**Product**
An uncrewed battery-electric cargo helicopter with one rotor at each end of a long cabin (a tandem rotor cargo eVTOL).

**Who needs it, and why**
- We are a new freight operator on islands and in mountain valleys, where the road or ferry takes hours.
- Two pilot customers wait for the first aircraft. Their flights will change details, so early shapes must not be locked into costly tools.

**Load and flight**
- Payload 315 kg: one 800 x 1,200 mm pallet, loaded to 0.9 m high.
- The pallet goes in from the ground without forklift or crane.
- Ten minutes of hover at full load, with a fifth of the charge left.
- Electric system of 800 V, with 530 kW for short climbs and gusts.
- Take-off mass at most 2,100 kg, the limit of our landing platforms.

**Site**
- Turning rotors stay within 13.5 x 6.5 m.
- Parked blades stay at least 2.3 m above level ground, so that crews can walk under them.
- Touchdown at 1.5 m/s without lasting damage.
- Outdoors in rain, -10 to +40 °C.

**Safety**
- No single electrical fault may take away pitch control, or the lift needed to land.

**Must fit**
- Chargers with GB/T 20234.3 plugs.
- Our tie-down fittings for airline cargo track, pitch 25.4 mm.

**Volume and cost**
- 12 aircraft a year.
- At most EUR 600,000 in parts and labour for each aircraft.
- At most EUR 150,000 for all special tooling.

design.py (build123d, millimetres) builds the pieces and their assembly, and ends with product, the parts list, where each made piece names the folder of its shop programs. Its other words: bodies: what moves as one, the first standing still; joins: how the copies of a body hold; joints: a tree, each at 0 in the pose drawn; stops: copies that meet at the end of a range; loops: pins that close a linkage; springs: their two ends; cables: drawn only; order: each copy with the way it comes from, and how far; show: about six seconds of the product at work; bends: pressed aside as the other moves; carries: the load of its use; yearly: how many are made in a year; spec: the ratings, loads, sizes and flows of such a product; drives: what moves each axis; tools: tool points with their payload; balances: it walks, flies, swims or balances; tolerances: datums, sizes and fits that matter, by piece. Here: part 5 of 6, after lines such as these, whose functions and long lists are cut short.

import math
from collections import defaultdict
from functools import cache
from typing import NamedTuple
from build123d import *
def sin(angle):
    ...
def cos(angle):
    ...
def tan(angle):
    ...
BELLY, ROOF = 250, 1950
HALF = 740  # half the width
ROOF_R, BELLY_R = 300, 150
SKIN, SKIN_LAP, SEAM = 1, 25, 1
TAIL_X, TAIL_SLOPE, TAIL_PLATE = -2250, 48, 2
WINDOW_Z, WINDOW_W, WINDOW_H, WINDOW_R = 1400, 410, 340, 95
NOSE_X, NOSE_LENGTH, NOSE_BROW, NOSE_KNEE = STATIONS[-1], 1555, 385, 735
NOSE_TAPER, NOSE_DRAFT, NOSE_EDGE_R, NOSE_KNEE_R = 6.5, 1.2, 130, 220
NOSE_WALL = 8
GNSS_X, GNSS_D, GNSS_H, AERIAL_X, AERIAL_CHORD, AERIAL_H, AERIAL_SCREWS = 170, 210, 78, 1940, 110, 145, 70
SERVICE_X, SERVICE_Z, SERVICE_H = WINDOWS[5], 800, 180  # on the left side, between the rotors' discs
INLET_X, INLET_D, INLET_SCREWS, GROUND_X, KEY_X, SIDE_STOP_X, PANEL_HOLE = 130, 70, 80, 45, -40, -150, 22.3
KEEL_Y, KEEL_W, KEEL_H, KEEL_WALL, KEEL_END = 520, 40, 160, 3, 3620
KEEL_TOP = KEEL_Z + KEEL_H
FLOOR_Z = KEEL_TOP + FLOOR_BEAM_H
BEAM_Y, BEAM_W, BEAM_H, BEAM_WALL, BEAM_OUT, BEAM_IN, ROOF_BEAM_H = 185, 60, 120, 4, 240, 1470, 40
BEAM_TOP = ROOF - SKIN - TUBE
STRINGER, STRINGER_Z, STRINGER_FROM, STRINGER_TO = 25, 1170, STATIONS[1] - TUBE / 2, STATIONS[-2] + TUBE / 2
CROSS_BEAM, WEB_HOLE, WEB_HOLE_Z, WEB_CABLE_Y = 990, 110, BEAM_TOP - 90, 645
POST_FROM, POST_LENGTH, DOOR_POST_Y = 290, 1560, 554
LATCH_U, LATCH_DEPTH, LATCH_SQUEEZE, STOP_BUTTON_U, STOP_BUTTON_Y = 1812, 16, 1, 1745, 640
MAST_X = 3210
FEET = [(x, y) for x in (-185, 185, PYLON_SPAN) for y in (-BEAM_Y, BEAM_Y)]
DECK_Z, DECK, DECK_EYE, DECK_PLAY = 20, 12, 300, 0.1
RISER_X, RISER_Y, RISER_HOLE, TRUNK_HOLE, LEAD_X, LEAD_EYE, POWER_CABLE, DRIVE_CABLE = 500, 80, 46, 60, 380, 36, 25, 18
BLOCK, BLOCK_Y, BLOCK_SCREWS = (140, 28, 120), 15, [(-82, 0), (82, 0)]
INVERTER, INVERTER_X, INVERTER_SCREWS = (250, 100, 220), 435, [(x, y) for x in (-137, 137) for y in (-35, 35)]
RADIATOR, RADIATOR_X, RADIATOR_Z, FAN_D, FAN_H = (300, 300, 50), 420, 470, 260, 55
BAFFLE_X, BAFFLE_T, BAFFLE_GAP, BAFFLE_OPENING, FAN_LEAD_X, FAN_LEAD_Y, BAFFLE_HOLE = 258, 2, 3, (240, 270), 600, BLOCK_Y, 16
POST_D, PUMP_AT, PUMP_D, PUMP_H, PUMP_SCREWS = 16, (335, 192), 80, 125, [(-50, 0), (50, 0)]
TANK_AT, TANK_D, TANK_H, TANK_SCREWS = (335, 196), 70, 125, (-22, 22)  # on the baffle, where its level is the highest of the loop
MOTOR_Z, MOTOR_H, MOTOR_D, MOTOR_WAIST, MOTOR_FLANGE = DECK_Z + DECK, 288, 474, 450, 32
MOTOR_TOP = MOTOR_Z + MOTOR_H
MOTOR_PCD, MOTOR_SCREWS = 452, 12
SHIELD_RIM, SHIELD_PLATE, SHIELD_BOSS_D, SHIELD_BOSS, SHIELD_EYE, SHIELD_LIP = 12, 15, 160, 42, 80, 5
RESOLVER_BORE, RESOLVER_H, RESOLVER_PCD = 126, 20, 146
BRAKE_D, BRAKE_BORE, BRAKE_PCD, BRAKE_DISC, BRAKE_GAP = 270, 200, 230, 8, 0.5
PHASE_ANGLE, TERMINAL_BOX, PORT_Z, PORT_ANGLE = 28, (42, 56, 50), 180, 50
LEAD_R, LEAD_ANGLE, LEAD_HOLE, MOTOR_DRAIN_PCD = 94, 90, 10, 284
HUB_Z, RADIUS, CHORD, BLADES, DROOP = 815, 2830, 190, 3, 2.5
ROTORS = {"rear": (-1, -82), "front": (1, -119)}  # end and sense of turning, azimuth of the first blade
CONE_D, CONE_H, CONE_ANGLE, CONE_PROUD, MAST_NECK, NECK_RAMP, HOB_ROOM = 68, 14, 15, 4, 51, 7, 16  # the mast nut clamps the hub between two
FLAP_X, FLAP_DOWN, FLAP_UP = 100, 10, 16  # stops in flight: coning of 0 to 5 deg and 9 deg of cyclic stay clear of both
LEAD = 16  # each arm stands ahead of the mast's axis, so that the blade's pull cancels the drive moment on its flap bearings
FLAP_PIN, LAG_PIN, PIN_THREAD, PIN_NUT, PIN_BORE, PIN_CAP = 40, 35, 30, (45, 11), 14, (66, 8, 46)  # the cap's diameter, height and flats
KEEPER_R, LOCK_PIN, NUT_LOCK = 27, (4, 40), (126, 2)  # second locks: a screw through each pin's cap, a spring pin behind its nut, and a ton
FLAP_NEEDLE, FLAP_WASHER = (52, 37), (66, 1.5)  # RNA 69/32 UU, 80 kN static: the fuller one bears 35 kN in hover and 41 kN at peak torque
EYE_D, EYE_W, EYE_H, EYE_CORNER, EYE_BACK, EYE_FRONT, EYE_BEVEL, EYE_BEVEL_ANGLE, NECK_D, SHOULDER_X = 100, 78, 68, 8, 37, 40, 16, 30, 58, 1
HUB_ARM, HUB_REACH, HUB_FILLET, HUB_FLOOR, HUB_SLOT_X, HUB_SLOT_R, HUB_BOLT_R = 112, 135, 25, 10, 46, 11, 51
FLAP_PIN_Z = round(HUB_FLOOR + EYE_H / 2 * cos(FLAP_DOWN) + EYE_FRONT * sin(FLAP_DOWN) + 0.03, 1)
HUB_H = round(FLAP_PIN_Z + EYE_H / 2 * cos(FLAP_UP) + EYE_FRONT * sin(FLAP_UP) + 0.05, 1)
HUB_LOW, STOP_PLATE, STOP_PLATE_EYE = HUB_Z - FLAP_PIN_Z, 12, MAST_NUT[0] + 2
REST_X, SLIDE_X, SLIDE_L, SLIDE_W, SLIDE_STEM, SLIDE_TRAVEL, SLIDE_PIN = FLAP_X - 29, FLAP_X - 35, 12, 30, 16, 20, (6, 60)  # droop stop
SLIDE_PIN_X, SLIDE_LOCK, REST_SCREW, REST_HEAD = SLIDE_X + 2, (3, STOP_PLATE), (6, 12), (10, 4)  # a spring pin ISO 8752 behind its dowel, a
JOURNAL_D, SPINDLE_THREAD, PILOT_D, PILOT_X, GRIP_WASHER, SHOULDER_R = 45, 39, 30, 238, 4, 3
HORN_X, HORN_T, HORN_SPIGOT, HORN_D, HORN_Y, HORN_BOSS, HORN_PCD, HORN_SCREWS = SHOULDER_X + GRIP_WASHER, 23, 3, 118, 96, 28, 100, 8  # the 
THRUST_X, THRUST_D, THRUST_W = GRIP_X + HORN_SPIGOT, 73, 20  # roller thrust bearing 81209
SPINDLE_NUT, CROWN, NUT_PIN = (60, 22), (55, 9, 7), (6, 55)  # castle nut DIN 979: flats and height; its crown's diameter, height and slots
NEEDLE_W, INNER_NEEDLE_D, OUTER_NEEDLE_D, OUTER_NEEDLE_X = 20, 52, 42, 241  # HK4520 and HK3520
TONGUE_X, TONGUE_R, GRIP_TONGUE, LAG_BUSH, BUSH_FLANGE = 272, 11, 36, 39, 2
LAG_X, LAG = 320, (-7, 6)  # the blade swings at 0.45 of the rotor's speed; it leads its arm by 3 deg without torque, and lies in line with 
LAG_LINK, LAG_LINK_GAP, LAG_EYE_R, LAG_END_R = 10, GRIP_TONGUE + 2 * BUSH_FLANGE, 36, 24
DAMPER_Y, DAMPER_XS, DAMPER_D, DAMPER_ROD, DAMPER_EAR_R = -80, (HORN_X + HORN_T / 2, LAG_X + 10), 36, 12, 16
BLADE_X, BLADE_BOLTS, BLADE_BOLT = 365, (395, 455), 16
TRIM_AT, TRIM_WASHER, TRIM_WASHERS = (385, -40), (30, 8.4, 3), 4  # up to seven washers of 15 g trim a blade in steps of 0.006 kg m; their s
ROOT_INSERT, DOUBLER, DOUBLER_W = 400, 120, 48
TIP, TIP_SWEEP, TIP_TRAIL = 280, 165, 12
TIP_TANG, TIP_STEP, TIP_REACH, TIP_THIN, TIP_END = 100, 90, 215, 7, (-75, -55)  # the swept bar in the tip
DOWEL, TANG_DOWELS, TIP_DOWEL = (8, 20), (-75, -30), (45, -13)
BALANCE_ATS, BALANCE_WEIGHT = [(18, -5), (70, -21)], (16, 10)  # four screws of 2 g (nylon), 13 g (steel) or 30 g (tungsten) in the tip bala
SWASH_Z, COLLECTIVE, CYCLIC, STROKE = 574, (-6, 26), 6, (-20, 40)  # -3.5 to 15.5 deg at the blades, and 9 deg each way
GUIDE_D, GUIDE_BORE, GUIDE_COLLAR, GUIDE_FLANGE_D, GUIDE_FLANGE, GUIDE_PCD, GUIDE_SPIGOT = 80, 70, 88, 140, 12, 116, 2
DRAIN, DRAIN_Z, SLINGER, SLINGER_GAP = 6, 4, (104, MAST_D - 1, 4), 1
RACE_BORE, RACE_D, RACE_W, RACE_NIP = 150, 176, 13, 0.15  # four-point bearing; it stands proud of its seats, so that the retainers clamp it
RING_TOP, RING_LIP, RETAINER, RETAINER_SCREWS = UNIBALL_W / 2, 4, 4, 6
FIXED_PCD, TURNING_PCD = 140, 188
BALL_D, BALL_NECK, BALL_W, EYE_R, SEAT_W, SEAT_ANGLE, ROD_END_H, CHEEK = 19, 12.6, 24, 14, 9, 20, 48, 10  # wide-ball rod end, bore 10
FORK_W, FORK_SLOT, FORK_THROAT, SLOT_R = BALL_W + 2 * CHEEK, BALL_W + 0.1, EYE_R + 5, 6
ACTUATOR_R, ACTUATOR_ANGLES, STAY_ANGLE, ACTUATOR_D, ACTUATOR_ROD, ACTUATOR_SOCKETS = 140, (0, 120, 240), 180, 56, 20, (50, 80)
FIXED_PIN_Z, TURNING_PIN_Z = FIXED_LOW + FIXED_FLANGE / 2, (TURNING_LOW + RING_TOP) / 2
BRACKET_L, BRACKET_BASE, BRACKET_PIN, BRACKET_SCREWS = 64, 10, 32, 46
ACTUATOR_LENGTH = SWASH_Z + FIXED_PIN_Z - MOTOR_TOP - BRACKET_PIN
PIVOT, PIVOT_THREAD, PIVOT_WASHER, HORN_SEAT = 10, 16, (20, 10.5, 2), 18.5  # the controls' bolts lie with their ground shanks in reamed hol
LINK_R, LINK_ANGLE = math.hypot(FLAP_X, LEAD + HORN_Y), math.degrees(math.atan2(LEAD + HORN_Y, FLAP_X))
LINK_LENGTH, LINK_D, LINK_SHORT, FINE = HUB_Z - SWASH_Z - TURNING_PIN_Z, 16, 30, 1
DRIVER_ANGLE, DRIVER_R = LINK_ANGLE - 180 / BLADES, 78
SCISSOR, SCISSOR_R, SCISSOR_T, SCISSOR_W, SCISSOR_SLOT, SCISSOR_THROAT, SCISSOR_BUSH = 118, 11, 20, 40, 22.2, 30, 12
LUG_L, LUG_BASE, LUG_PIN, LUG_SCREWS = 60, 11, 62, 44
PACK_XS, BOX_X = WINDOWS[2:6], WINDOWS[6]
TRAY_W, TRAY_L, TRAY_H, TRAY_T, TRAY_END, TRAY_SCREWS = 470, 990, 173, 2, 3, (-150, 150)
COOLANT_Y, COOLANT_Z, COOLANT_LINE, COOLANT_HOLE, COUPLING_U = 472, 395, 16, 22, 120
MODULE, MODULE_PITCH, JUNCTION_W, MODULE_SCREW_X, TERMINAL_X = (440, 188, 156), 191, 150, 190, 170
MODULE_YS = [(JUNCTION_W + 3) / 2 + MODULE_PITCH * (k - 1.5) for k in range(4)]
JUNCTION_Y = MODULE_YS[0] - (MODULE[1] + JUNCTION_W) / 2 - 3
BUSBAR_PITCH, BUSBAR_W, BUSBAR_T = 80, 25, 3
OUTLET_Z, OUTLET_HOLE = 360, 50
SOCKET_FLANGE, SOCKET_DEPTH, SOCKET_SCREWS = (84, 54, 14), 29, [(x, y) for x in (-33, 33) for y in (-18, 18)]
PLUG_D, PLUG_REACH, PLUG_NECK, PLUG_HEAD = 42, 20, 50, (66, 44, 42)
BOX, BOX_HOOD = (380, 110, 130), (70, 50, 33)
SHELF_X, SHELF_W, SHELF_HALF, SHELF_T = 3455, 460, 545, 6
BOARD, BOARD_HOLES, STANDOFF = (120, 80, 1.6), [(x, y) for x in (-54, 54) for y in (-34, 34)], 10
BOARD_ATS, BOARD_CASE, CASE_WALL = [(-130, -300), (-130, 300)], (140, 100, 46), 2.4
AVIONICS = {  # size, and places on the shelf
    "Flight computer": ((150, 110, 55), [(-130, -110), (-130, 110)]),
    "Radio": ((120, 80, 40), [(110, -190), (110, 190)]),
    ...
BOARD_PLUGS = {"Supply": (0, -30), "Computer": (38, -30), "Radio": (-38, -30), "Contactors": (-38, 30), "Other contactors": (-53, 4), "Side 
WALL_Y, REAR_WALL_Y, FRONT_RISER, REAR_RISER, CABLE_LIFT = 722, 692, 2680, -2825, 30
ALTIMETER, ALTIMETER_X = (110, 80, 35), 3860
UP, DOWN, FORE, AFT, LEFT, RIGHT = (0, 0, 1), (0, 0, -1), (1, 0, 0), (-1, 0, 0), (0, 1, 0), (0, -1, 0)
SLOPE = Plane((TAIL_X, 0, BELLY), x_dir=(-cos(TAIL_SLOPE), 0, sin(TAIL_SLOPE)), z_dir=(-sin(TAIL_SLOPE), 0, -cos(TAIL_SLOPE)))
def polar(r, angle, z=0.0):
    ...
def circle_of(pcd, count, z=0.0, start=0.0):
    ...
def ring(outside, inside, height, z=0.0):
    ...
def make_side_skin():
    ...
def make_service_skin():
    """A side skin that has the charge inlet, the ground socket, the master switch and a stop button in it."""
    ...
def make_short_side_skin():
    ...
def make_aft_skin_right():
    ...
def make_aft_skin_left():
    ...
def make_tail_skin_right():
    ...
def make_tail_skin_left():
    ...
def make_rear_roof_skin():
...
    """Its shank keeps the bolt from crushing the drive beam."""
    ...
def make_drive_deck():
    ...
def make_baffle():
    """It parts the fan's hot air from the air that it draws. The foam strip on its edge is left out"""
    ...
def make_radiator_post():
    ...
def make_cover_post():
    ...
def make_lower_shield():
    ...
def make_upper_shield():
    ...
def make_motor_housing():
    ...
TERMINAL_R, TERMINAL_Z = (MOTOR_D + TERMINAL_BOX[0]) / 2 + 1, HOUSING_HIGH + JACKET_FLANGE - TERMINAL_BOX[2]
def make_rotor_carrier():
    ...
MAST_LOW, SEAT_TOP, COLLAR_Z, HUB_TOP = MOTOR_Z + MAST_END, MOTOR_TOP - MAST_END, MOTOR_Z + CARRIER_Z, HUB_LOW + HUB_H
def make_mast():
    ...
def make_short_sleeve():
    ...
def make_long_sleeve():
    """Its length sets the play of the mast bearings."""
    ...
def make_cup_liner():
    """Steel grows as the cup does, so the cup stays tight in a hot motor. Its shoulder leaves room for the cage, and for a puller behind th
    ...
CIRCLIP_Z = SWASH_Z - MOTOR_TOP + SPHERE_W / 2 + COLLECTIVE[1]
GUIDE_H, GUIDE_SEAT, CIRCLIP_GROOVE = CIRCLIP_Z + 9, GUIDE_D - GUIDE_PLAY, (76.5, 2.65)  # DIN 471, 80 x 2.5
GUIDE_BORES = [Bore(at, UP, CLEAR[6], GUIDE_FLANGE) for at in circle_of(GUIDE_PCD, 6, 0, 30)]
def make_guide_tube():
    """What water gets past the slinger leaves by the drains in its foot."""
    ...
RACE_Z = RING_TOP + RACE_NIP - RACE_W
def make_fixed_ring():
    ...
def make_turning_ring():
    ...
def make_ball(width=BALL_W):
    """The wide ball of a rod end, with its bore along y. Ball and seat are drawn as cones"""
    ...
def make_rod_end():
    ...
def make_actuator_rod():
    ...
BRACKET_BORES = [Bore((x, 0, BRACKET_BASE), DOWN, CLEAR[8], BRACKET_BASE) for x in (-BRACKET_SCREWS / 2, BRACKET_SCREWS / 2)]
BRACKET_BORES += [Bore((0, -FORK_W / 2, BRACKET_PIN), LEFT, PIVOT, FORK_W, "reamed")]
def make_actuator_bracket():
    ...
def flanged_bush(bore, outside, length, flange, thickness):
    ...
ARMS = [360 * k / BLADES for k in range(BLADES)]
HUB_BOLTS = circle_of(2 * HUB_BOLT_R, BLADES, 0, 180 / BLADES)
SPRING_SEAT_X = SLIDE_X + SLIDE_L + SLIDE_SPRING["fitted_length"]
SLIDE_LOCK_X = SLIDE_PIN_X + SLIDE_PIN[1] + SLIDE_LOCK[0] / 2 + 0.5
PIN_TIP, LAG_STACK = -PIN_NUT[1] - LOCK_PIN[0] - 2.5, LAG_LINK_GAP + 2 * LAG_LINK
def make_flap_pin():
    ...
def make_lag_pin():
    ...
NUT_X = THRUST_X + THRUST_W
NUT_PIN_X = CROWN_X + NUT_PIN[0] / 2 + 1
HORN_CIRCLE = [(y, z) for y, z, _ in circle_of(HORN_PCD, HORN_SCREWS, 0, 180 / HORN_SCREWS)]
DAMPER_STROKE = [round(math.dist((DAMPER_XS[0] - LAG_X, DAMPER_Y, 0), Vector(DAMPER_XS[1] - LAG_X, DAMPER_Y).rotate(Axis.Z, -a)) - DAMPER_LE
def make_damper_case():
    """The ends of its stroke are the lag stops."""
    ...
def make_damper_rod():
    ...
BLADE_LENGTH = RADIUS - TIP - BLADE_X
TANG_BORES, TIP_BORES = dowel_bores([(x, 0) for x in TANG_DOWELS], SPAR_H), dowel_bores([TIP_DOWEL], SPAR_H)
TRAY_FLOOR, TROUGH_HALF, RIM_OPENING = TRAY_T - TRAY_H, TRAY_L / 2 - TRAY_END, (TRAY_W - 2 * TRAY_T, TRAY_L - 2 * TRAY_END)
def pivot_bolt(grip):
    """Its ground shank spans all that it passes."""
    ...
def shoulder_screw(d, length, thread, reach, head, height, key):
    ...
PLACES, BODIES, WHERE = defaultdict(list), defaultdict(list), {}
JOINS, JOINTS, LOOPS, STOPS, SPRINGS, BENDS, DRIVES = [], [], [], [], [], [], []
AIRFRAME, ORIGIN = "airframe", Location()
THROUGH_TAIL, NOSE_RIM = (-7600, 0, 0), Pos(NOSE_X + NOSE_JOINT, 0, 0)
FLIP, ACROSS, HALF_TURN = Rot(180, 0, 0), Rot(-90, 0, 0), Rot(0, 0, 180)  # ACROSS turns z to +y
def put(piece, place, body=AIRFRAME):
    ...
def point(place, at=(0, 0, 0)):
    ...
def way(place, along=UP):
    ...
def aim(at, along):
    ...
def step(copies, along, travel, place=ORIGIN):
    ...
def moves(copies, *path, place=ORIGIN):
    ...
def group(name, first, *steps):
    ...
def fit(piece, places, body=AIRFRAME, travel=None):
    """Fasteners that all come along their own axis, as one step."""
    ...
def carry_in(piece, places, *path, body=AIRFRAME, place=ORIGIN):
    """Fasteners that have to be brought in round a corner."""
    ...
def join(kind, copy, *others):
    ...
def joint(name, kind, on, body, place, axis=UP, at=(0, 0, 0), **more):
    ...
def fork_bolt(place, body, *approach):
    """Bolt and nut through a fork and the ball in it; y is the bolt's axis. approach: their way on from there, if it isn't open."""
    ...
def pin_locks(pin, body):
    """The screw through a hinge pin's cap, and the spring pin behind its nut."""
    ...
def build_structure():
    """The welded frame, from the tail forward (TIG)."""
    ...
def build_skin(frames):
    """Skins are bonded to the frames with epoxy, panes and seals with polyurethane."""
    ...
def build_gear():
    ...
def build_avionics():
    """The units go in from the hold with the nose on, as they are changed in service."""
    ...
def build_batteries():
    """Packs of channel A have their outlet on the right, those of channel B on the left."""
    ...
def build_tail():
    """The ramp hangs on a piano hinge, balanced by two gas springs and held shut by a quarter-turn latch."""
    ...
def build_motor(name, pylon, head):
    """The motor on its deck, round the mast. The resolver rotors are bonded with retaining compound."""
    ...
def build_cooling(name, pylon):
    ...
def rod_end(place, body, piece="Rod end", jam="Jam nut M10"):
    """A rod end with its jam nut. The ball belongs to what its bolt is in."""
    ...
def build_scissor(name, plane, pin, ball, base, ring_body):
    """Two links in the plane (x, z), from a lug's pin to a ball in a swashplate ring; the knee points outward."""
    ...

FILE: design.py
def build_swashplate(name, pylon, head):
    sense = ROTORS[name][0]
    top, centre = pylon * Pos(0, 0, MOTOR_TOP), pylon * Pos(0, 0, SWASH_Z)
    turned = head * Rot(0, 0, sense * LINK_ANGLE) * Pos(0, 0, SWASH_Z)
    slider, fixed, turning = f"{name} slider", f"{name} fixed ring", f"{name} turning ring"
    guide, clip = put("Guide tube", top), put("Circlip", top * Pos(0, 0, CIRCLIP_Z))
    ball, socket = put("Swash ball", centre, slider), put("Swash socket", centre, fixed)
    lower, upper = put("Fixed ring", centre, fixed), put("Turning ring", turned, turning)
    races = [put("Swash bearing inner", centre * Pos(0, 0, RACE_Z), fixed), put("Swash bearing outer", centre * Pos(0, 0, RACE_Z), turning)]
    bench = [step([ball, socket], UP, 80), step(upper, UP, 60), step(races, UP, 50)]
    for piece, place, pcd, body in (("Inner retainer", centre, FIXED_PCD, fixed), ("Outer retainer", turned, TURNING_PCD, turning)):
        bench += [step(put(piece, place * Pos(0, 0, RACE_Z + RACE_W), body), UP, 30), fit("Screw M4x12", [place * Pos(at) for at in circle_of(pcd, RETAINER_SCREWS, RACE_Z + RACE_W + RETAINER, 30)], body)]
    join("press", socket, lower)
    join("snap", clip, guide)
    slinger = put("Rain slinger", head * Pos(0, 0, MOTOR_TOP + GUIDE_H + SLINGER_GAP), f"{name} mast")
    join("press", slinger, f"Mast-{len(PLACES['Mast'])}")
    holder = [f"Actuator {part}-{len(PLACES['Actuator case']) + 1}" for part in ("case", "rod")]  # all three carry it, and without power it sinks to the guide's collar
    joint(f"{name} collective", "slide", AIRFRAME, slider, centre, range=list(COLLECTIVE), holds_by=holder)
    joint(f"{name} cyclic", "ball", slider, fixed, centre, range={"tilt": [-CYCLIC, CYCLIC], "lean": [-CYCLIC, CYCLIC], "turn": [-1, 1]})
    joint(turning, "hinge", fixed, turning, centre, (0, 0, sense))
    STOPS.extend({"joint": f"{name} collective", "at": at, "between": [ball, other]} for at, other in zip(COLLECTIVE, (guide, clip)))
    feet = [top * Rot(0, 0, a) * Pos(ACTUATOR_R, 0, 0) for a in ACTUATOR_ANGLES]
    lug, stay = build_scissor(f"{name} stay", pylon * Rot(0, 0, STAY_ANGLE), (ACTUATOR_R, MOTOR_TOP + LUG_PIN), (ACTUATOR_R, SWASH_Z + FIXED_PIN_Z), AIRFRAME, fixed)
    steps = [step(guide, UP, 600), fit("Screw M6x20", [top * Pos(b.at) * Pos(0, 0, GUIDE_FLANGE) for b in GUIDE_BORES]), step([put("Actuator bracket", at) for at in feet], UP, 30),
             fit("Screw M8x25", [at * Pos(b.at) for at in feet for b in BRACKET_BORES[:2]]), *lug, group(f"{name} swashplate", lower, *bench), step(f"@{name} swashplate", UP, 400), step(clip, UP, 300),
             step(slinger, UP, 300)]
    for k, foot in enumerate(feet, 1):
        low, high = foot * Pos(0, 0, BRACKET_PIN), foot * Pos(0, 0, BRACKET_PIN + ACTUATOR_LENGTH)
        shell, ram = f"{name} actuator {k} case", f"{name} actuator {k}"
        unit = [put("Actuator case", low, shell), put("Actuator rod", high, ram), put("Actuator ball", low), put("Actuator ball", high, fixed)]
        steps += [moves(unit, (0, 0, 5), (150, 0, 0), place=foot), *fork_bolt(low, AIRFRAME), *fork_bolt(high, fixed)]
        joint(shell, "ball", AIRFRAME, shell, low, range=[-5, 5])
        joint(ram, "slide", shell, ram, high, range=list(STROKE))
        LOOPS.append({"between": [ram, fixed], "at": point(high), "type": "ball"})
        DRIVES.append({"joint": ram, "by": unit[:2], "rated": 2500, "peak": 5000, "speed": 80})
    return steps + stay


def build_blade(name, arm, body):
    """A blade between its lag links. arm: x along the blade from the mast, y toward its leading edge."""
    root, end = arm * Pos(BLADE_X, 0, 0), arm * Pos(BLADE_X + BLADE_LENGTH, 0, 0)
    blade, insert, core, *skins = (put(piece, root, body) for piece in ("Blade", "Root insert", "Fairing core", "Blade fairing", "Mirrored blade fairing"))
    weight, tip = put("Tip weight", end, body), put("Blade tip", end, body)
    doublers = [put("Root doubler", root * turn, body) for turn in (ORIGIN, Pos(DOUBLER, 0, 0) * Rot(0, 180, 0))]
    dowels = fit("Dowel 8x20", [end * Pos(*b.at[:2], -DOWEL[1] / 2) for b in TANG_BORES + TIP_BORES], body, 30)
    links = [put("Lag link", arm * Pos(0, 0, z), body) for z in (LAG_LINK_GAP / 2, -LAG_STACK / 2)]
    balance = [fit("Balance weight", [end * Pos(at) * turn for at in BALANCE_ATS], body, 20) for turn in (ORIGIN, FLIP)]
    join("glue", blade, insert, weight, core, *skins, *doublers)
    for skin, doubler in zip(skins, doublers):
        join("glue", skin, core, doubler)
    join("glue", tip, weight)
    join("press", weight, *dowels["put"])
    sweep_line = Vector(TIP_REACH, sum(TIP_END) / 2).normalized()
    return group(name, blade, step(core, RIGHT, 20, arm), step(insert, AFT, ROOT_INSERT + 10, arm), step(weight, FORE, TIP_TANG + 10, arm), step(tip, sweep_line, TIP, arm), dowels,
                 *[step(copy, along, 20, arm) for pair in (skins, doublers, links) for copy, along in zip(pair, (UP, DOWN))], *balance)


def build_lag(name, pitch, arm, upright, sense):
    """The blade on its lag pin, and the damper between the horn and the lag links. Bolts have their heads up."""
    shell, ram = f"{name} damper case", f"{name} damper rod"
    over = lambda x, y=0: upright * Pos(x, sense * y, LAG_STACK / 2)
    under = lambda x, y=0: upright * Pos(x, sense * y, -LAG_STACK / 2) * FLIP
    wing = build_blade(f"{name} blade", arm, name)
    wing["steps"] += [fit("Blade bolt", [over(x) * Pos(0, 0, -LAG_STACK) for x in BLADE_BOLTS], name, 85), fit("Washer M12", [under(x) for x in BLADE_BOLTS], name, 25),
                      fit("Lock nut M12", [under(x) * Pos(0, 0, 2.5) for x in BLADE_BOLTS], name, 25),
                      *[fit("Trim washer", [over(*TRIM_AT) * Pos(0, 0, k * TRIM_WASHER[2])], name, 10) for k in range(TRIM_WASHERS)],
                      fit("Screw M8x45", [over(*TRIM_AT) * Pos(0, 0, TRIM_WASHERS * TRIM_WASHER[2])], name)]
    base, end = (arm * Pos(x, DAMPER_Y, 0) * Plane((0, 0, 0), x_dir=LEFT, z_dir=FORE).location for x in DAMPER_XS)
    damper = [put("Damper case", base, shell), put("Damper rod", end, ram), put("Damper ball", base, pitch), put("Wide damper ball", end, name)]
    joint(name, "hinge", pitch, name, arm, DOWN, (LAG_X, 0, 0), range=list(LAG), holds_by="load")
    joint(shell, "hinge", pitch, shell, base, LEFT, range=[-3, 3])
    joint(ram, "slide", shell, ram, end, range=DAMPER_STROKE)
    LOOPS.append({"between": [ram, name], "at": point(end), "axis": way(end, LEFT)})
    pin, ear = fit("Lag pin", [over(LAG_X) * Pos(0, 0, -LAG_STACK)], name, 90), (DAMPER_XS[1], DAMPER_Y)
    return [wing, step(f"@{name} blade", FORE, 150, arm), pin, fit("Pin nut", [under(LAG_X)], name, 25), *pin_locks(*pin["put"], name), step(damper, RIGHT, 80, arm),
            *fork_bolt(over(DAMPER_XS[0], DAMPER_Y) * Pos(0, 0, -LAG_STACK / 2) * Rot(90, 0, 0), pitch, (0, 0, 200 * sense)),
            fit("Pivot bolt 10x60", [over(*ear)], name, 80), fit("Washer M10", [under(*ear)], name, 25), fit("Lock nut M10", [under(*ear) * Pos(0, 0, PIVOT_WASHER[2])], name, 25)]


def build_droop_stop(name, mast, plate, stop_plate):
    """plate: the stop plate's underside, with x along the blade."""
    on_pin = lambda x: plate * aim((x, 0, STOP_PLATE / 2), FORE)
    slide, spring = put("Droop stop", plate * Plane.YZ.offset(SLIDE_X).location, name), put("Droop spring", on_pin(SLIDE_X + SLIDE_L), mast)
    pin, lock = fit("Dowel 6x60", [on_pin(SLIDE_PIN_X)], mast, 80), fit("Spring pin 3x12", [plate * Pos(SLIDE_LOCK_X, 0, 0)], mast)
    join("press", stop_plate, *pin["put"], *lock["put"])
    joint(name, "slide", mast, name, on_pin(SLIDE_X), range=[0, SLIDE_TRAVEL])
    STOPS.extend({"joint": name, "at": at, "between": [slide, stop_plate]} for at in (0, SLIDE_TRAVEL))
    SPRINGS.append({"copy": spring, "from": [name, point(on_pin(SLIDE_X + SLIDE_L))], "to": [mast, point(on_pin(SPRING_SEAT_X))]})
    return [step(slide, DOWN, 20), step(spring, UP, 20), pin, lock]


def build_arm(name, k, spoke, hub, stop_plate):
    """One blade with its spindle, grip and pitch link. spoke: x along the blade, from the mast at the flap pin's height."""
    sense, mast, turning = ROTORS[name][0], f"{name} mast", f"{name} turning ring"
    flap, pitch, link, rest = (f"{name} {part} {k}" for part in ("flap", "pitch", "link", "droop stop"))
    frame = spoke * Pos(0, sense * LEAD, 0)
    pin = frame * Pos(FLAP_X, 0, 0)
    upright = pin * Rot(0, DROOP, 0) * Pos(-FLAP_X, 0, 0)
    arm = upright * Rot(90 - 90 * sense, 0, 0)
    along = lambda x: arm * Pos(x, 0, 0) * Rot(0, 90, 0)
    spindle, horn, grip = put("Spindle", upright, flap), put("Pitch horn", arm, pitch), put("Grip", arm, pitch)
    sides = [arm * Pos(FLAP_X, 0, 0) * turn for turn in (ACROSS, ACROSS * FLIP)]
    bearings = [fit("Flap bearing", [side * Pos(0, 0, EYE_W / 2 - 0.5 - FLAP_NEEDLE[1])], flap, 40) for side in sides]
    bushes = [fit("Lag bush", [arm * Pos(LAG_X, 0, 0) * turn * Pos(0, 0, GRIP_TONGUE / 2)], pitch, 25) for turn in (ORIGIN, FLIP)]
    needles = [put("Inner needle bearing", along(HORN_X + 3), pitch), put("Outer needle bearing", along(OUTER_NEEDLE_X), pitch)]
    thrust = [put("Thrust bearing seat", along(THRUST_X), pitch), put("Thrust bearing race", along(THRUST_X + THRUST_W / 3), flap)]
    castle, lock = fit("Spindle nut", [along(NUT_X)], flap, 90), fit("Spring pin", [upright * Pos(NUT_PIN_X, 0, -NUT_PIN[1] / 2)], flap, 70)
    raceway_ring = fit("Needle ring", [along(PILOT_X)], flap, 30)
    join("press", spindle, *[s["put"][0] for s in (*bearings, lock, raceway_ring)])
    join("press", needles[0], horn)
    join("press", grip, needles[1], *[s["put"][0] for s in bushes])
    top, low = pin * Pos(0, sense * HORN_Y, 0), spoke * Rot(0, 0, sense * LINK_ANGLE) * Pos(LINK_R, 0, -LINK_LENGTH)
    (upper, upper_jam), (lower, lower_jam) = rod_end(top * Rot(0, 0, 90), link), rod_end(low * Rot(0, 180, 0), link, "Fine rod end", "Jam nut M10x1")
    button = fit("Hexagon screw M6x12", [upright * Pos(REST_X, 0, EYE_H / 2)], flap)
    bench = [*bearings, button, step(put("Grip washer", along(SHOULDER_X), flap), FORE, 130, arm),
             group(f"{pitch} horn", horn, step(needles[0], FORE, 30, arm)), step(f"@{pitch} horn", FORE, 160, arm), step(thrust, FORE, 100, arm), castle, lock, raceway_ring,
             group(f"{pitch} grip", grip, step(needles[1], AFT, 100, arm), *bushes), step(f"@{pitch} grip", FORE, 110, arm),
             fit("Screw M8x40", [arm * aim((HORN_X, y, z), AFT) for y, z in HORN_CIRCLE], pitch),
             group(link, [upper, put("Rod end ball", arm * Pos(FLAP_X, HORN_Y, 0) * Rot(0, 0, 90), pitch)], upper_jam, step(put("Pitch link", low * Pos(0, 0, LINK_SHORT), link), DOWN, 30),
                   group(f"{link} foot", [lower, put("Fine rod end ball", low, turning)], lower_jam), step(f"@{link} foot", DOWN, 30)),
             step(f"@{link}", LEFT, 60, arm), fit("Shoulder screw 10x40", [arm * aim((FLAP_X - BALL_W / 2 + SCISSOR_W, HORN_Y, 0), AFT)], pitch, 56)]
    seat = pin * Rot(90 * sense, 0, 0) * Pos(0, 0, -HUB_ARM / 2) * Rot(0, 0, 90 * sense)
    hinge = fit("Flap pin", [seat], mast, 140)
    head = [group(flap, spindle, *bench), step(f"@{flap}", UP, 330), step([put("Flap washer", side * Pos(0, 0, EYE_W / 2 + 0.05), mast) for side in sides], UP, 90),
            step(put("Pin nut", seat * FLIP, mast), UP, 80), hinge, *pin_locks(*hinge["put"], mast), *fork_bolt(low, turning, (80, 0, 0))]
    catch = build_droop_stop(rest, mast, frame * Pos(0, 0, HUB_H - FLAP_PIN_Z), stop_plate)
    joint(flap, "hinge", mast, flap, pin, RIGHT, range=[DROOP - FLAP_DOWN, DROOP + FLAP_UP], after={rest: SLIDE_TRAVEL}, holds_by=button["put"] + catch[0]["put"])
    joint(pitch, "hinge", flap, pitch, arm, (sense, 0, 0), (HORN_X, 0, 0), range=[-13, 25])
    joint(link, "ball", turning, link, low, range=[-15, 15])
    LOOPS.append({"between": [link, pitch], "at": point(top), "type": "ball"})
    STOPS.extend({"joint": flap, "at": at, "between": [spindle, other]} for at, other in ((DROOP - FLAP_DOWN, hub), (DROOP + FLAP_UP, stop_plate)))
    return head, catch, build_lag(f"{name} lag {k}", pitch, arm, upright, sense)


def build_pylon(name):
    sense, azimuth = ROTORS[name]
    mast, axis = f"{name} mast", Pos(sense * MAST_X, 0, ROOF)
    pylon, head = axis * Rot(0, 0, 90 + 90 * sense), axis * Rot(0, 0, azimuth)
    deck, bench = build_motor(name, pylon, head)
    bench += build_swashplate(name, pylon, head) + build_cooling(name, pylon)
    top = head * Pos(0, 0, HUB_TOP)
    hub = put("Hub" if sense > 0 else "Mirrored hub", head * Pos(0, 0, HUB_LOW), mast)
    stop_plate, over_plate = put("Stop plate", top if sense > 0 else top * Pos(0, 0, STOP_PLATE) * FLIP, mast), top * Pos(0, 0, STOP_PLATE)
    lug, driver = build_scissor(f"{name} driver", head * Rot(0, 0, sense * (ARMS[-1] + DRIVER_ANGLE)), (DRIVER_R, HUB_LOW - LUG_PIN), (LINK_R, SWASH_Z + TURNING_PIN_Z), mast, f"{name} turning ring")
    fittings, catches, wings = zip(*[build_arm(name, k, head * Rot(0, 0, a) * Pos(0, 0, HUB_Z), hub, stop_plate) for k, a in enumerate(ARMS, 1)])
    bench += [group(f"{name} hub", hub, *lug), step(f"@{name} hub", UP, 150), step(put("Hub cone", top, mast), UP, 50), fit("Mast nut", [top * Pos(0, 0, CONE_PROUD)], mast, 20), *sum(fittings, []),
              group(f"{name} stop plate", stop_plate, *sum(catches, [])), step(f"@{name} stop plate", UP, 40), step(put("Nut lock", over_plate, mast), UP, 40),
              fit("Screw M10x130", [over_plate * Pos(at) * Pos(0, 0, NUT_LOCK[1]) for at in HUB_BOLTS], mast),
              *[carry_in("Lock nut M10", [head * Pos(at) * Pos(0, 0, HUB_LOW) * FLIP], (0, 0, -25), Vector(at) * 8, body=mast, place=head) for at in HUB_BOLTS], *driver]
    under_beam = [pylon * Pos(*at, BEAM_TOP - BEAM_H - ROOF) * FLIP for at in FEET]
    steps = [step([put("Pylon foot", pylon * Pos(*at, BEAM_TOP - ROOF)) for at in FEET], UP, 200), group(f"{name} drive", deck, *bench), step(f"@{name} drive", UP, 100),
             *[carry_in("Screw M16x210", [pylon * Pos(x, y, MOTOR_Z)], (0, 0, 213), (x, y, 0), place=pylon) for x, y in FEET],
             carry_in("Washer M16", under_beam, (0, 0, -400), THROUGH_TAIL), carry_in("Lock nut M16", [at * Pos(0, 0, 3) for at in under_beam], (0, 0, -400), THROUGH_TAIL)]
    for side, hand in ((1, "left"), (-1, "right")):
        steps += [step(put(f"Pylon cover {hand}", pylon), (0, side, 0), 400, pylon), *[fit("Button screw M5x16", [pylon * aim(at, out)]) for at, out in cover_screws(side)]]
    return steps + sum(wings, [])


ORDER, FRAMES = build_structure()
ORDER += build_skin(FRAMES) + build_gear() + build_avionics() + build_batteries() + build_pylon("rear") + build_pylon("front") + build_tail()


# Electrics. Channel A lies on the right, channel B on the left. Cooling apart, no one failure takes more than a quarter of a motor, or any pitch control.
# 800 V, four separate lanes of 200 A: a pack (250 A, contactors and fuse in the junction unit) > its socket and plug > its own bus in the distribution
#     box > one bridge of a twin inverter in each pylon (100 A, two screened cores of 16 mm2) > one of the motor's four windings (three screened cores
#     of 16 mm2). Three lanes give 1875 N m rated, 3225 N m peak and 240 kW a rotor; hover takes 2400 N m and 177 kW, so they hold it for a landing.
#     Either bus of a box feeds its converter (4 A) through a diode. The inlet charges all four, each through its own contactor.
# 28 V, 107 A a channel: converter, backup battery and ground socket > diodes in the fuse box > 80 A fuse and trunk (2 x 16 mm2) to the channel's own
#     junction block in each pylon > a fused lead to its winding of each of the three actuators (11 A each, drivers and position sensors built in), to
#     the pump (4 A), the fan (14 A) and the controls of both inverters, and from one block to the brake (2 A): 52 A, which either channel carries alone
#     for both pylons. The channels have no common bus: pump, fan and bridges take both leads through diodes, so a short there trips only their branches.
#     The fuse box also feeds the power board (10 A), and that the flight computer, the radio and the packs' contactors.
#     The board's plugs differ by duty: supply JST NV, contactors JST VH, and JST XA with two pins for computer and radio, three for stop and four for hold.
#     Each converter charges its backup battery with 7 A by a lead of its own. The ground socket starts the aircraft when both batteries are flat.
# Signals: each flight computer has a CAN line to its junction block in each pylon, and on to both inverters and its side of the actuators; one to its
#     distribution box, and on to the packs' master boards, the insulation monitor and the other box; one to its backup battery; and one to the other
#     computer. The inlet's CAN and pilot lines go to box B. The upper resolver goes to one inverter, the lower to the other; at flight speed the bridges
#     run on without them. Each radio has a coaxial cable to its own element of both antennas, and the altimeter has a port for each computer.
# The 800 V side floats: the cables' screens bond motors, inverters and packs to the frame, and the distribution boxes watch the insulation.
# The master switch has a contact for each fuse box. Each computer has a lead to the hold input of its fuse box, and keeps it on until touchdown.
# Each board's relay feeds the contactors of all four packs, by a lead to each box, where a diode and a fuse lie before each pack: either board holds them.
# Stop: each channel has its own fused loop through the side and the tail button, on locking plugs. A button opens both loops, both relays drop, and the
#     packs' contactors open; the actuators stay alive. From lift-off to touchdown the flight computer holds its relay too, through a diode.
# The packs are chilled to 15 C through the couplings in the tail while they charge, and warm by 36 K over a whole charge in hover.
# Each run is drawn as one cable, without its small plugs, the ties that hold it at every frame and the hoses from module to module
HIGH_VOLTAGE, LOW_VOLTAGE, HOSE = "orange plastic", "black plastic", "black rubber"
CABLES = []


def cable(d, finish, *corners, place=ORIGIN):
    """Straight runs between corners, bent to 3.2 diameters."""
    corners = [Vector(c) for c in corners]
    runs = [(b - a).normalized() for a, b in zip(corners, corners[1:])]
    through = [(corners[0], runs[0])]
    for corner, before, after in zip(corners[1:], runs, runs[1:]):
        tangent = 3.2 * d * tan(before.get_angle(after) / 2)
        through += [(corner - before * tangent, before), (corner + after * tangent, after)]
    through.append((corners[-1], runs[-1]))
    CABLES.append({"d": d, "finish": finish, "through": [[AIRFRAME, point(place, at), way(place, along)] for at, along in through]})


def on_slope(y, z):
    """A point of a cable that lies along the inside of the tail plate."""
    return (TAIL_X - (z - BELLY - CABLE_LIFT / cos(TAIL_SLOPE)) / tan(TAIL_SLOPE), y, z)


def to_pylon(end, side, lane, shift, to_x, to_y, drop=0):
    """From a lane beside the keel up the cabin wall, across under the drive beams, and through the roof to a unit on the deck. shift and drop keep the cables apart."""
    y, z = lane
    if end > 0:
        x, wall = FRONT_RISER + shift, side * WALL_Y
        foot = [(x, side * y, z), (x, wall, FLOOR_Z - 10)]
    else:
        x, wall = REAR_RISER + shift, side * REAR_WALL_Y
        foot = [on_slope(side * y, z), on_slope(side * y, BELLY + CABLE_LIFT / cos(TAIL_SLOPE) + (TAIL_X - x) * tan(TAIL_SLOPE)), (x, wall, STRINGER_Z)]
    to_x, top = end * (MAST_X - RISER_X) + to_x, BEAM_TOP - BEAM_H - 30 - drop
    return foot + [(x, wall, ROOF - ROOF_R), (x, side * (HALF - 180), top), (to_x, side * to_y, top), (to_x, side * to_y, ROOF + MOTOR_Z)]

def wire_channel(side):
    at = lambda x, y, z: (x, side * y, z)
    box_aft, box_fore = BOX_X - BOX[0] / 2, BOX_X + BOX[0] / 2
    outlet, plug_y = JUNCTION_W / 2 - JUNCTION_Y, TRAY_L / 2 + PLUG_NECK + PLUG_HEAD[2] / 2
    for x, lane in zip(PACK_XS[(side + 1) // 2 :: 2], (615, plug_y)):
        start = x + PLUG_HEAD[0] - PLUG_HEAD[1] / 2
        for d, finish, z in ((POWER_CABLE, HIGH_VOLTAGE, OUTLET_Z + 5), (6, LOW_VOLTAGE, OUTLET_Z - 15)):
            cable(d, finish, at(x, outlet, z), at(x, TRAY_L / 2 - SOCKET_DEPTH, z))
            cable(d, finish, at(start, plug_y, z), *([at(start + 60, plug_y, z), at(start + 200, lane, z)] if lane != plug_y else []), at(box_aft, lane, z))
    apart = DRIVE_CABLE + 1
    for end, face, lanes in ((1, box_fore, [(612, 362), (598, 348)]), (-1, box_aft, [(585, 405), (605, 405)])):
        for k, lane in enumerate(lanes):
            cable(DRIVE_CABLE, HIGH_VOLTAGE, at(face, *lane), *to_pylon(end, side, lane, k * apart, (k - 0.5) * apart, RISER_Y))

    shelf = lambda x, y, z: at(SHELF_X + x, y, KEEL_TOP + SHELF_T + z)
    board_x, board_y, board_z = BOARD_ATS[1][0], BOARD_ATS[1][1], STANDOFF + BOARD[2]
    plug = lambda name, z=board_z: shelf(board_x + side * BOARD_PLUGS[name][0], board_y + BOARD_PLUGS[name][1], z)
    over_edge = lambda x, z, lane: [at(x, lane[0], z), at(x, *lane)]
    from_plug = lambda name, z, lane: [plug(name), plug(name, z), *over_edge(plug(name)[0], plug(name, z)[2], lane)]
    (computer, computer_at), (radio, radio_at), (converter, converter_at), (backup, backup_at), (fuses, fuses_at) = ((size, places[1]) for size, places in AVIONICS.values())
    on_fuses = lambda dx, dy, z=fuses[2]: shelf(fuses_at[0] + dx, fuses_at[1] + dy, z)
    on_computer = lambda dx, dy, z=computer[2]: shelf(computer_at[0] + dx, computer_at[1] + dy, z)
    from_unit = lambda on, dx, z, lane: [on(dx, 30), on(dx, 30, z), *over_edge(on(dx, 0)[0], KEEL_TOP + SHELF_T + z, lane)]
    cable(8, HIGH_VOLTAGE, shelf(converter_at[0], converter_at[1] + converter[1] / 2, 30), *over_edge(SHELF_X + converter_at[0], KEEL_TOP + SHELF_T + 30, (602, 378)), at(box_fore, 602, 378))
    for end, dx, lane in ((1, -22, (640, 335)), (-1, 22, (664, 338))):
        cable(16, LOW_VOLTAGE, *from_unit(on_fuses, dx, 110, lane), *to_pylon(end, side, lane, 37, -6, 10, 22))
    for name, z, lane in (("Contactors", 130, (627, 402)), ("Other contactors", 215, (-638, 405))):
        cable(5, LOW_VOLTAGE, *from_plug(name, z, lane), at(box_fore, *lane))
    for end, dx, lane in ((1, -62, (610, 332)), (-1, -70, (682, 352))):
        cable(6, LOW_VOLTAGE, *from_unit(on_computer, dx, 100, lane), *to_pylon(end, side, lane, 50, 10, 10, 38))
    cable(6, LOW_VOLTAGE, *from_unit(on_computer, 70, 200, (615, 395)), at(box_fore, 615, 395))
    for dx, z, (x, y), size in ((60, 140, (converter_at[0] - 60, fuses_at[1] - 30), converter), (18, 180, (backup_at[0] - 50, backup_at[1] + 30), backup)):
        cable(16, LOW_VOLTAGE, on_fuses(dx, -30), on_fuses(dx, -30, z), shelf(x, y, z), shelf(x, y, size[2]))
    x, from_y, to_y = backup_at[0] + 50, converter_at[1] - 50, backup_at[1] + 30
    cable(8, LOW_VOLTAGE, shelf(x, from_y, converter[2]), shelf(x, from_y, 160), shelf(x, to_y, 160), shelf(x, to_y, backup[2]))  # charges the backup battery
    cable(5, LOW_VOLTAGE, on_computer(-46, 40), on_computer(-46, 40, 76), on_fuses(-46, -35, 76), on_fuses(-46, -35))  # holds the fuse box on
    for name, z, (x, y), size in (("Supply", 90, (fuses_at[0], fuses_at[1] - 35), fuses), ("Computer", 85, (computer_at[0] + 20 * side, computer_at[1] + 30), computer),
                                  ("Hold", 110, (computer_at[0] - 10 * side, computer_at[1] + 30), computer), ("Radio", 70, (radio_at[0] - 30, radio_at[1] + 20), radio)):
        cable(5, LOW_VOLTAGE, plug(name), plug(name, z), shelf(x, y, z), shelf(x, y, size[2]))
    for y, size, (x, _) in ((radio_at[1] - 32, radio, radio_at), (backup_at[1] + 20, backup, backup_at)):
        cable(5, LOW_VOLTAGE, shelf(computer_at[0] + computer[0] / 2, y, 20), shelf(x - size[0] / 2, y, 20))
    for aerial, dx, y in ((GNSS_X, 30, 40), (AERIAL_X, 15, 30)):
        cable(5, LOW_VOLTAGE, shelf(radio_at[0] + dx, radio_at[1], radio[2]), shelf(radio_at[0] + dx, radio_at[1], 900), at(NOSE_X + 100, y, WEB_HOLE_Z), at(aerial + 200, y, WEB_HOLE_Z),
              at(aerial, 3, WEB_HOLE_Z), at(aerial, 3, ROOF + SKIN))
    x, y, z = on_computer(40, -45, 145)
    cable(5, LOW_VOLTAGE, on_computer(40, -45), (x, y, z), (ALTIMETER_X - 100, y, z), at(ALTIMETER_X, 20, z), at(ALTIMETER_X, 20, BELLY + NOSE_WALL + (ALTIMETER_X - NOSE_X) * tan(NOSE_DRAFT) + ALTIMETER[2]))

    in_tail = lambda u, y, w=CABLE_LIFT: point(SLOPE.location, (u, y, -w))
    over_ramp = POST_FROM + POST_LENGTH + 40
    last = [on_slope(692, WINDOW_Z - 200), on_slope(STOP_BUTTON_Y, WINDOW_Z)] if side > 0 else [in_tail(over_ramp, -692), in_tail(over_ramp, STOP_BUTTON_Y)]
    cable(5, LOW_VOLTAGE, *from_plug("Tail stop", 145, (692, 364)), on_slope(side * 692, 364), *last, in_tail(STOP_BUTTON_U - 10 * side, STOP_BUTTON_Y))
    for d, start, x in ((5, from_plug("Side stop", 160, (686, 378)), SIDE_STOP_X), (5, from_unit(on_fuses, -55, 80, (676, 390)), KEY_X), (7, from_unit(on_fuses, 65, 95, (660, 370)), GROUND_X)):
        lane = (side * start[-1][1], start[-1][2])
        x, wall, across = SERVICE_X + x + 4 * side, HALF - 25, FLOOR_Z - 20
        rise = [at(x, *lane), (x, wall, across)] if side > 0 else [at(x, *lane), at(x, lane[0], across), (x, wall, across)]
        cable(d, LOW_VOLTAGE, *start, *rise, (x, wall, SERVICE_Z - 9))

    cable(COOLANT_LINE, HOSE, in_tail(COUPLING_U, side * COOLANT_Y, 25), in_tail(COUPLING_U, side * COOLANT_Y, (COOLANT_Z - BELLY - COUPLING_U * sin(TAIL_SLOPE)) / cos(TAIL_SLOPE)),
          at(PACK_XS[-1], COOLANT_Y, COOLANT_Z), at(PACK_XS[-1] + 100, outlet + COOLANT_LINE / 2, COOLANT_Z))
    if side > 0:
        x, hood = SERVICE_X + INLET_X, KEEL_Y + KEEL_W / 2 + 2 + (BOX[1] - BOX_HOOD[1]) / 2
        cable(POWER_CABLE, HIGH_VOLTAGE, (x, HALF - 55, SERVICE_Z - INLET_D / 2), (x, HALF - 55, 405), (box_aft, 636, 405))
        cable(6, LOW_VOLTAGE, (x + 24, HALF - 35, SERVICE_Z - 25), (x + 24, HALF - 35, 430), (box_aft, 646, 430))
        for d, finish, dx in ((POWER_CABLE, HIGH_VOLTAGE, 0), (6, LOW_VOLTAGE, 25)):
            cable(d, finish, (BOX_X + dx, hood, FLOOR_Z - 19), (BOX_X + dx, -hood, FLOOR_Z - 19))
        x, y, z = on_computer(0, -computer[1] / 2, 30)
        cable(5, LOW_VOLTAGE, (x, y, z), (x, -y, z))


def wire_pack(k, x):
    """The last module's free pole goes back to the junction unit."""
    z, reach = KEEL_TOP + TRAY_FLOOR + MODULE[2] + 6, BUSBAR_PITCH / 2
    last, first = MODULE_YS[-1] + MODULE_PITCH / 2 - reach, JUNCTION_Y - (JUNCTION_W + 3) / 2 + reach
    cable(12, HIGH_VOLTAGE, (TERMINAL_X, last, z), (0, last, z), (0, first, z), (-TERMINAL_X, first, z), place=Pos(x, 0, 0) * Rot(0, 0, 180 * (k % 2)))


def wire_pylon(end):
    pylon = Pos(end * MAST_X, 0, ROOF) * Rot(0, 0, 90 + 90 * end)
    lead = lambda d, finish, *corners: cable(d, finish, *corners, place=pylon)
    face, inner, top = INVERTER_X - INVERTER[0] / 2, RISER_Y - INVERTER[1] / 2, MOTOR_Z + INVERTER[2]
    block_top, over = MOTOR_Z + BLOCK[2], MOTOR_TOP + 30
    socket_r, fan_z = ACTUATOR_R + ACTUATOR_D / 2 + 10, RADIATOR_Z + RADIATOR[2] + 15
    for k, side in enumerate((-1, 1)):
        from_block = lambda x, y, z: [(RISER_X + x, side * BLOCK_Y + y, block_top), (RISER_X + x, side * BLOCK_Y + y, z)]
        for across, y, z in ((-12, RISER_Y + 5, 140), (12, RISER_Y + 32, 100)):
            x0, y0, _ = Vector(TERMINAL_R, side * across).rotate(Axis.Z, side * PHASE_ANGLE)
            lead(DRIVE_CABLE, HIGH_VOLTAGE, (x0, y0, MOTOR_Z + TERMINAL_Z), (x0, y0, MOTOR_Z + z), (face, side * y, MOTOR_Z + z))
        for x, y, z in ((25, side * (RISER_Y - 25), top + 30), (10, side * (8 - RISER_Y), top + 50 + 10 * k)):
            lead(6, LOW_VOLTAGE, *from_block(x, 0, z), (RISER_X + 48, y, z), (RISER_X + 48, y, top))
        z, r, socket_z = over + 8 * k, socket_r + 35 + 12 * k, MOTOR_TOP + BRACKET_PIN + ACTUATOR_SOCKETS[k]
        for angle, way_round in zip(ACTUATOR_ANGLES, (0, 1, -1)):
            round_mast = [polar(r, way_round * a, z) for a in (40, 80) if way_round]
            lead(7, LOW_VOLTAGE, *from_block(-50, 8 * way_round, z), (face, side * BLOCK_Y + 8 * way_round, z), *round_mast, polar(r, angle, z), polar(r, angle, socket_z), polar(socket_r, angle, socket_z))
        x, z = RISER_X - 15 + 12 * k, MOTOR_Z + 38 + 12 * k
        lead(6, LOW_VOLTAGE, *from_block(x - RISER_X, 0, top + 25), (x, PUMP_AT[1] - 25, top + 25), (x, PUMP_AT[1] - 25, z), (PUMP_AT[0] + PUMP_D / 2 - 7, PUMP_AT[1], z))
        y = side * FAN_LEAD_Y
        lead(8, LOW_VOLTAGE, *from_block(60, 0, over), (FAN_LEAD_X, y, over + 40), (FAN_LEAD_X, y, fan_z), (RADIATOR_X + FAN_D / 2 - 9, y, fan_z))
    sensor_z, under = SHIELD_BOSS + RESOLVER_H / 2, DECK_Z / 2
    lead(4, LOW_VOLTAGE, (0, SHIELD_BOSS_D / 2, MOTOR_TOP - sensor_z), (0, LEAD_R, MOTOR_TOP - sensor_z), (0, LEAD_R, over - 10), (face + 30, RISER_Y, over - 10), (face + 30, RISER_Y, top))
    lead(4, LOW_VOLTAGE, (SHIELD_BOSS_D / 2, 0, MOTOR_Z + sensor_z), (LEAD_R, 0, MOTOR_Z + sensor_z), (LEAD_R, 0, under), (MOTOR_PCD / 2, -40, under), (LEAD_X, -10, under), (LEAD_X, -10, MOTOR_Z + 40),
         (LEAD_X, -inner, MOTOR_Z + 40))
    lead(5, LOW_VOLTAGE, (BRAKE_PCD / 2, 0, MOTOR_Z + SHIELD_PLATE), (BRAKE_PCD / 2, 0, under), (MOTOR_PCD / 2, 40, under), (LEAD_X, 10, under), (LEAD_X, 10, MOTOR_Z + 60), (RISER_X - BLOCK[0] / 2, 10, MOTOR_Z + 60))

    # Coolant: pump > motor jacket > radiator > one inverter > the other > pump. The tank feeds the pump's inlet, and the radiator's air bleeds into it.
    port = lambda side, r: polar(MOTOR_WAIST / 2 + r, side * PORT_ANGLE, MOTOR_Z + PORT_Z)
    loop, inlet_z = top + 75, MOTOR_Z + PUMP_H - 24
    lead(20, HOSE, port(1, 32), port(1, 74), (*PUMP_AT, MOTOR_Z + PUMP_H + 80), (*PUMP_AT, MOTOR_Z + PUMP_H))
    lead(20, HOSE, port(-1, 32), port(-1, 93), (RADIATOR_X - 20, -110, RADIATOR_Z - 75), (RADIATOR_X - 20, -110, RADIATOR_Z))
    lead(20, HOSE, (RISER_X + 20, -RISER_Y, RADIATOR_Z), (RISER_X + 20, -RISER_Y, top))
    lead(20, HOSE, (face + 90, -RISER_Y, top), (face + 90, -RISER_Y, loop + 45), (face + 90, RISER_Y, loop + 45), (face + 90, RISER_Y, top))
    lead(20, HOSE, (INVERTER_X + 15, inner + 25, top), (INVERTER_X + 15, inner + 25, loop), (INVERTER_X + 15, PUMP_AT[1], loop), (INVERTER_X + 15, PUMP_AT[1], inlet_z), (PUMP_AT[0] + PUMP_D / 2, PUMP_AT[1], inlet_z))
    lead(12, HOSE, (*TANK_AT, RADIATOR_Z), (*TANK_AT, loop), (PUMP_AT[0] + 28, PUMP_AT[1], top - 40), (PUMP_AT[0] + 28, PUMP_AT[1], MOTOR_Z + PUMP_H - 4))
    lead(8, HOSE, (TANK_AT[0], 120, RADIATOR_Z + RADIATOR[2]), (TANK_AT[0], 120, RADIATOR_Z + TANK_H - 30), (TANK_AT[0], TANK_AT[1] - TANK_D / 2, RADIATOR_Z + TANK_H - 30))


for side in (-1, 1):
    wire_channel(side)
    wire_pylon(side)
for k, x in enumerate(PACK_XS):
    wire_pack(k, x)


def copies(piece, shape):
    return [place * shape for place in PLACES[piece]]


if __name__ == "__main__":
    assembly = Compound(children=[
        *copies("Rod end ball", make_ball()),  # Rod end ball
        *copies("Actuator ball", make_ball()),  # Actuator ball
        *copies("Rod end", make_rod_end()),  # Rod end
        *copies("Fine rod end", make_rod_end()),  # Fine rod end
        *copies("Fine rod end ball", make_ball()),  # Fine rod end ball
        *copies("Damper case", make_damper_case()),  # Damper case
        *copies("Damper rod", make_damper_rod()),  # Damper rod
        *copies("Damper ball", make_ball()),  # Damper ball
        *copies("Wide damper ball", make_ball(LAG_LINK_GAP - 0.1)),  # Wide damper ball
        *copies("Actuator rod", make_actuator_rod()),  # Actuator rod
        *copies("Scissor bush", flanged_bush(10, SCISSOR_BUSH, 7, 18, 1)),  # Scissor bush
        *copies("Lag bush", flanged_bush(LAG_PIN, LAG_BUSH, 20, 47, BUSH_FLANGE)),  # Lag bush
        *copies("Flap bearing", ring(FLAP_NEEDLE[0], FLAP_PIN, FLAP_NEEDLE[1])),  # Flap bearing
        *copies("Flap washer", ring(FLAP_WASHER[0], FLAP_PIN + 0.2, FLAP_WASHER[1])),  # Flap washer
        *copies("Flap pin", make_flap_pin()),  # Flap pin
        *copies("Lag pin", make_lag_pin()),  # Lag pin
        *copies("Blade bolt", shoulder_screw(BLADE_BOLT, LAG_STACK, 12, 18, 24, 11, 8)),  # Blade bolt
        *copies("Pivot bolt 10x44", pivot_bolt(FORK_W)),  # Pivot bolt 10x44
        *copies("Pivot bolt 10x60", pivot_bolt(LAG_STACK)),  # Pivot bolt 10x60
        *copies("Shoulder screw 10x40", shoulder_screw(10, SCISSOR_W, 8, 13, 16, 7, 5)),  # Shoulder screw 10x40
        *copies("Side skin", make_side_skin()),  # Side skin
        *copies("Service skin", make_service_skin()),  # Service skin
        *copies("Short side skin", make_short_side_skin()),  # Short side skin
        *copies("Aft skin right", make_aft_skin_right()),  # Aft skin right
        *copies("Aft skin left", make_aft_skin_left()),  # Aft skin left
        *copies("Tail skin right", make_tail_skin_right()),  # Tail skin right
        *copies("Tail skin left", make_tail_skin_left()),  # Tail skin left
        *copies("Rear roof skin", make_rear_roof_skin()),  # Rear roof skin
        *copies("Middle roof skin", make_middle_roof_skin()),  # Middle roof skin
        *copies("Front roof skin", make_front_roof_skin()),  # Front roof skin
        *copies("Rear belly skin", make_rear_belly_skin()),  # Rear belly skin
        *copies("Front belly skin", make_front_belly_skin()),  # Front belly skin
        *copies("Roof strap", make_roof_strap()),  # Roof strap
        *copies("Belly strap", make_belly_strap()),  # Belly strap
        *copies("Aerial doubler", make_aerial_doubler()),  # Aerial doubler
        *copies("Service plate", make_service_plate()),  # Service plate
        *copies("Tail plate", make_tail_plate()),  # Tail plate
        *copies("Ramp skin", make_ramp_skin()),  # Ramp skin
        *copies("Window", make_window()),  # Window
        *copies("Window seal", make_window_seal()),  # Window seal
        *copies("Nose", make_nose()),  # Nose
        *copies("Nose panel", make_nose_panel()),  # Nose panel
        *copies("Nose trim", make_nose_trim()),  # Nose trim
        *copies("Nose cleat", make_nose_cleat()),  # Nose cleat
        *copies("Nose gasket", make_nose_gasket()),  # Nose gasket
        *copies("Pylon cover left", make_pylon_cover_left()),  # Pylon cover left
        *copies("Pylon cover right", make_pylon_cover_right()),  # Pylon cover right
        *copies("Ring frame", make_ring_frame()),  # Ring frame
        *copies("Sill arch", make_sill_arch()),  # Sill arch
        *copies("Tail arch", make_tail_arch()),  # Tail arch
        *copies("Cabin bulkhead", make_cabin_bulkhead()),  # Cabin bulkhead
        *copies("Tail bulkhead", make_tail_bulkhead()),  # Tail bulkhead
        *copies("Nose bulkhead", make_nose_bulkhead()),  # Nose bulkhead
        *copies("Keel beam", make_keel_beam()),  # Keel beam
        *copies("Floor beam", make_floor_beam()),  # Floor beam
        *copies("Drive beam", make_drive_beam()),  # Drive beam
        *copies("Roof beam", make_roof_beam()),  # Roof beam
        *copies("Stringer", make_stringer()),  # Stringer
        *copies("Tail post", make_tail_post()),  # Tail post
        *copies("Tail strut", make_tail_strut()),  # Tail strut
        *copies("Tail tie", make_tail_tie()),  # Tail tie
        *copies("Tail gusset", make_tail_gusset()),  # Tail gusset
        *copies("Bay doubler", make_bay_doubler()),  # Bay doubler
        *copies("Sill plate", make_sill_plate()),  # Sill plate
        *copies("Ramp rib", make_ramp_rib()),  # Ramp rib
        *copies("Ramp horn", make_ramp_horn()),  # Ramp horn
        *copies("Spring anchor", make_spring_anchor()),  # Spring anchor
        *copies("Ramp stop", make_ramp_stop()),  # Ramp stop
        *copies("Cross beam", make_cross_beam()),  # Cross beam
        *copies("Gear block", make_gear_block()),  # Gear block
        *copies("Ramp tread", make_ramp_tread()),  # Ramp tread
        *copies("Floor panel", make_floor_panel()),  # Floor panel
        *copies("Rear floor panel", make_rear_floor_panel()),  # Rear floor panel
        *copies("Cross tube", make_cross_tube()),  # Cross tube
        *copies("Skid", make_skid()),  # Skid
        *copies("Gear clamp", make_gear_clamp()),  # Gear clamp
        *copies("Clamp rubber", make_clamp_rubber()),  # Clamp rubber
        *copies("Pylon foot", make_pylon_foot()),  # Pylon foot
        *copies("Drive deck", make_drive_deck()),  # Drive deck
        *copies("Baffle", make_baffle()),  # Baffle
        *copies("Radiator post", make_radiator_post()),  # Radiator post
        *copies("Cover post", make_cover_post()),  # Cover post
        *copies("Lower shield", make_lower_shield()),  # Lower shield
        *copies("Upper shield", make_upper_shield()),  # Upper shield
        *copies("Cup liner", make_cup_liner()),  # Cup liner
        *copies("Motor housing", make_motor_housing()),  # Motor housing
        *copies("Guide tube", make_guide_tube()),  # Guide tube
        *copies("Rotor carrier", make_rotor_carrier()),  # Rotor carrier
        *copies("Mast", make_mast()),  # Mast
        *copies("Short sleeve", make_short_sleeve()),  # Short sleeve
        *copies("Long sleeve", make_long_sleeve()),  # Long sleeve
        *copies("Fixed ring", make_fixed_ring()),  # Fixed ring
        *copies("Turning ring", make_turning_ring()),  # Turning ring
        *copies("Actuator bracket", make_actuator_bracket()),  # Actuator bracket
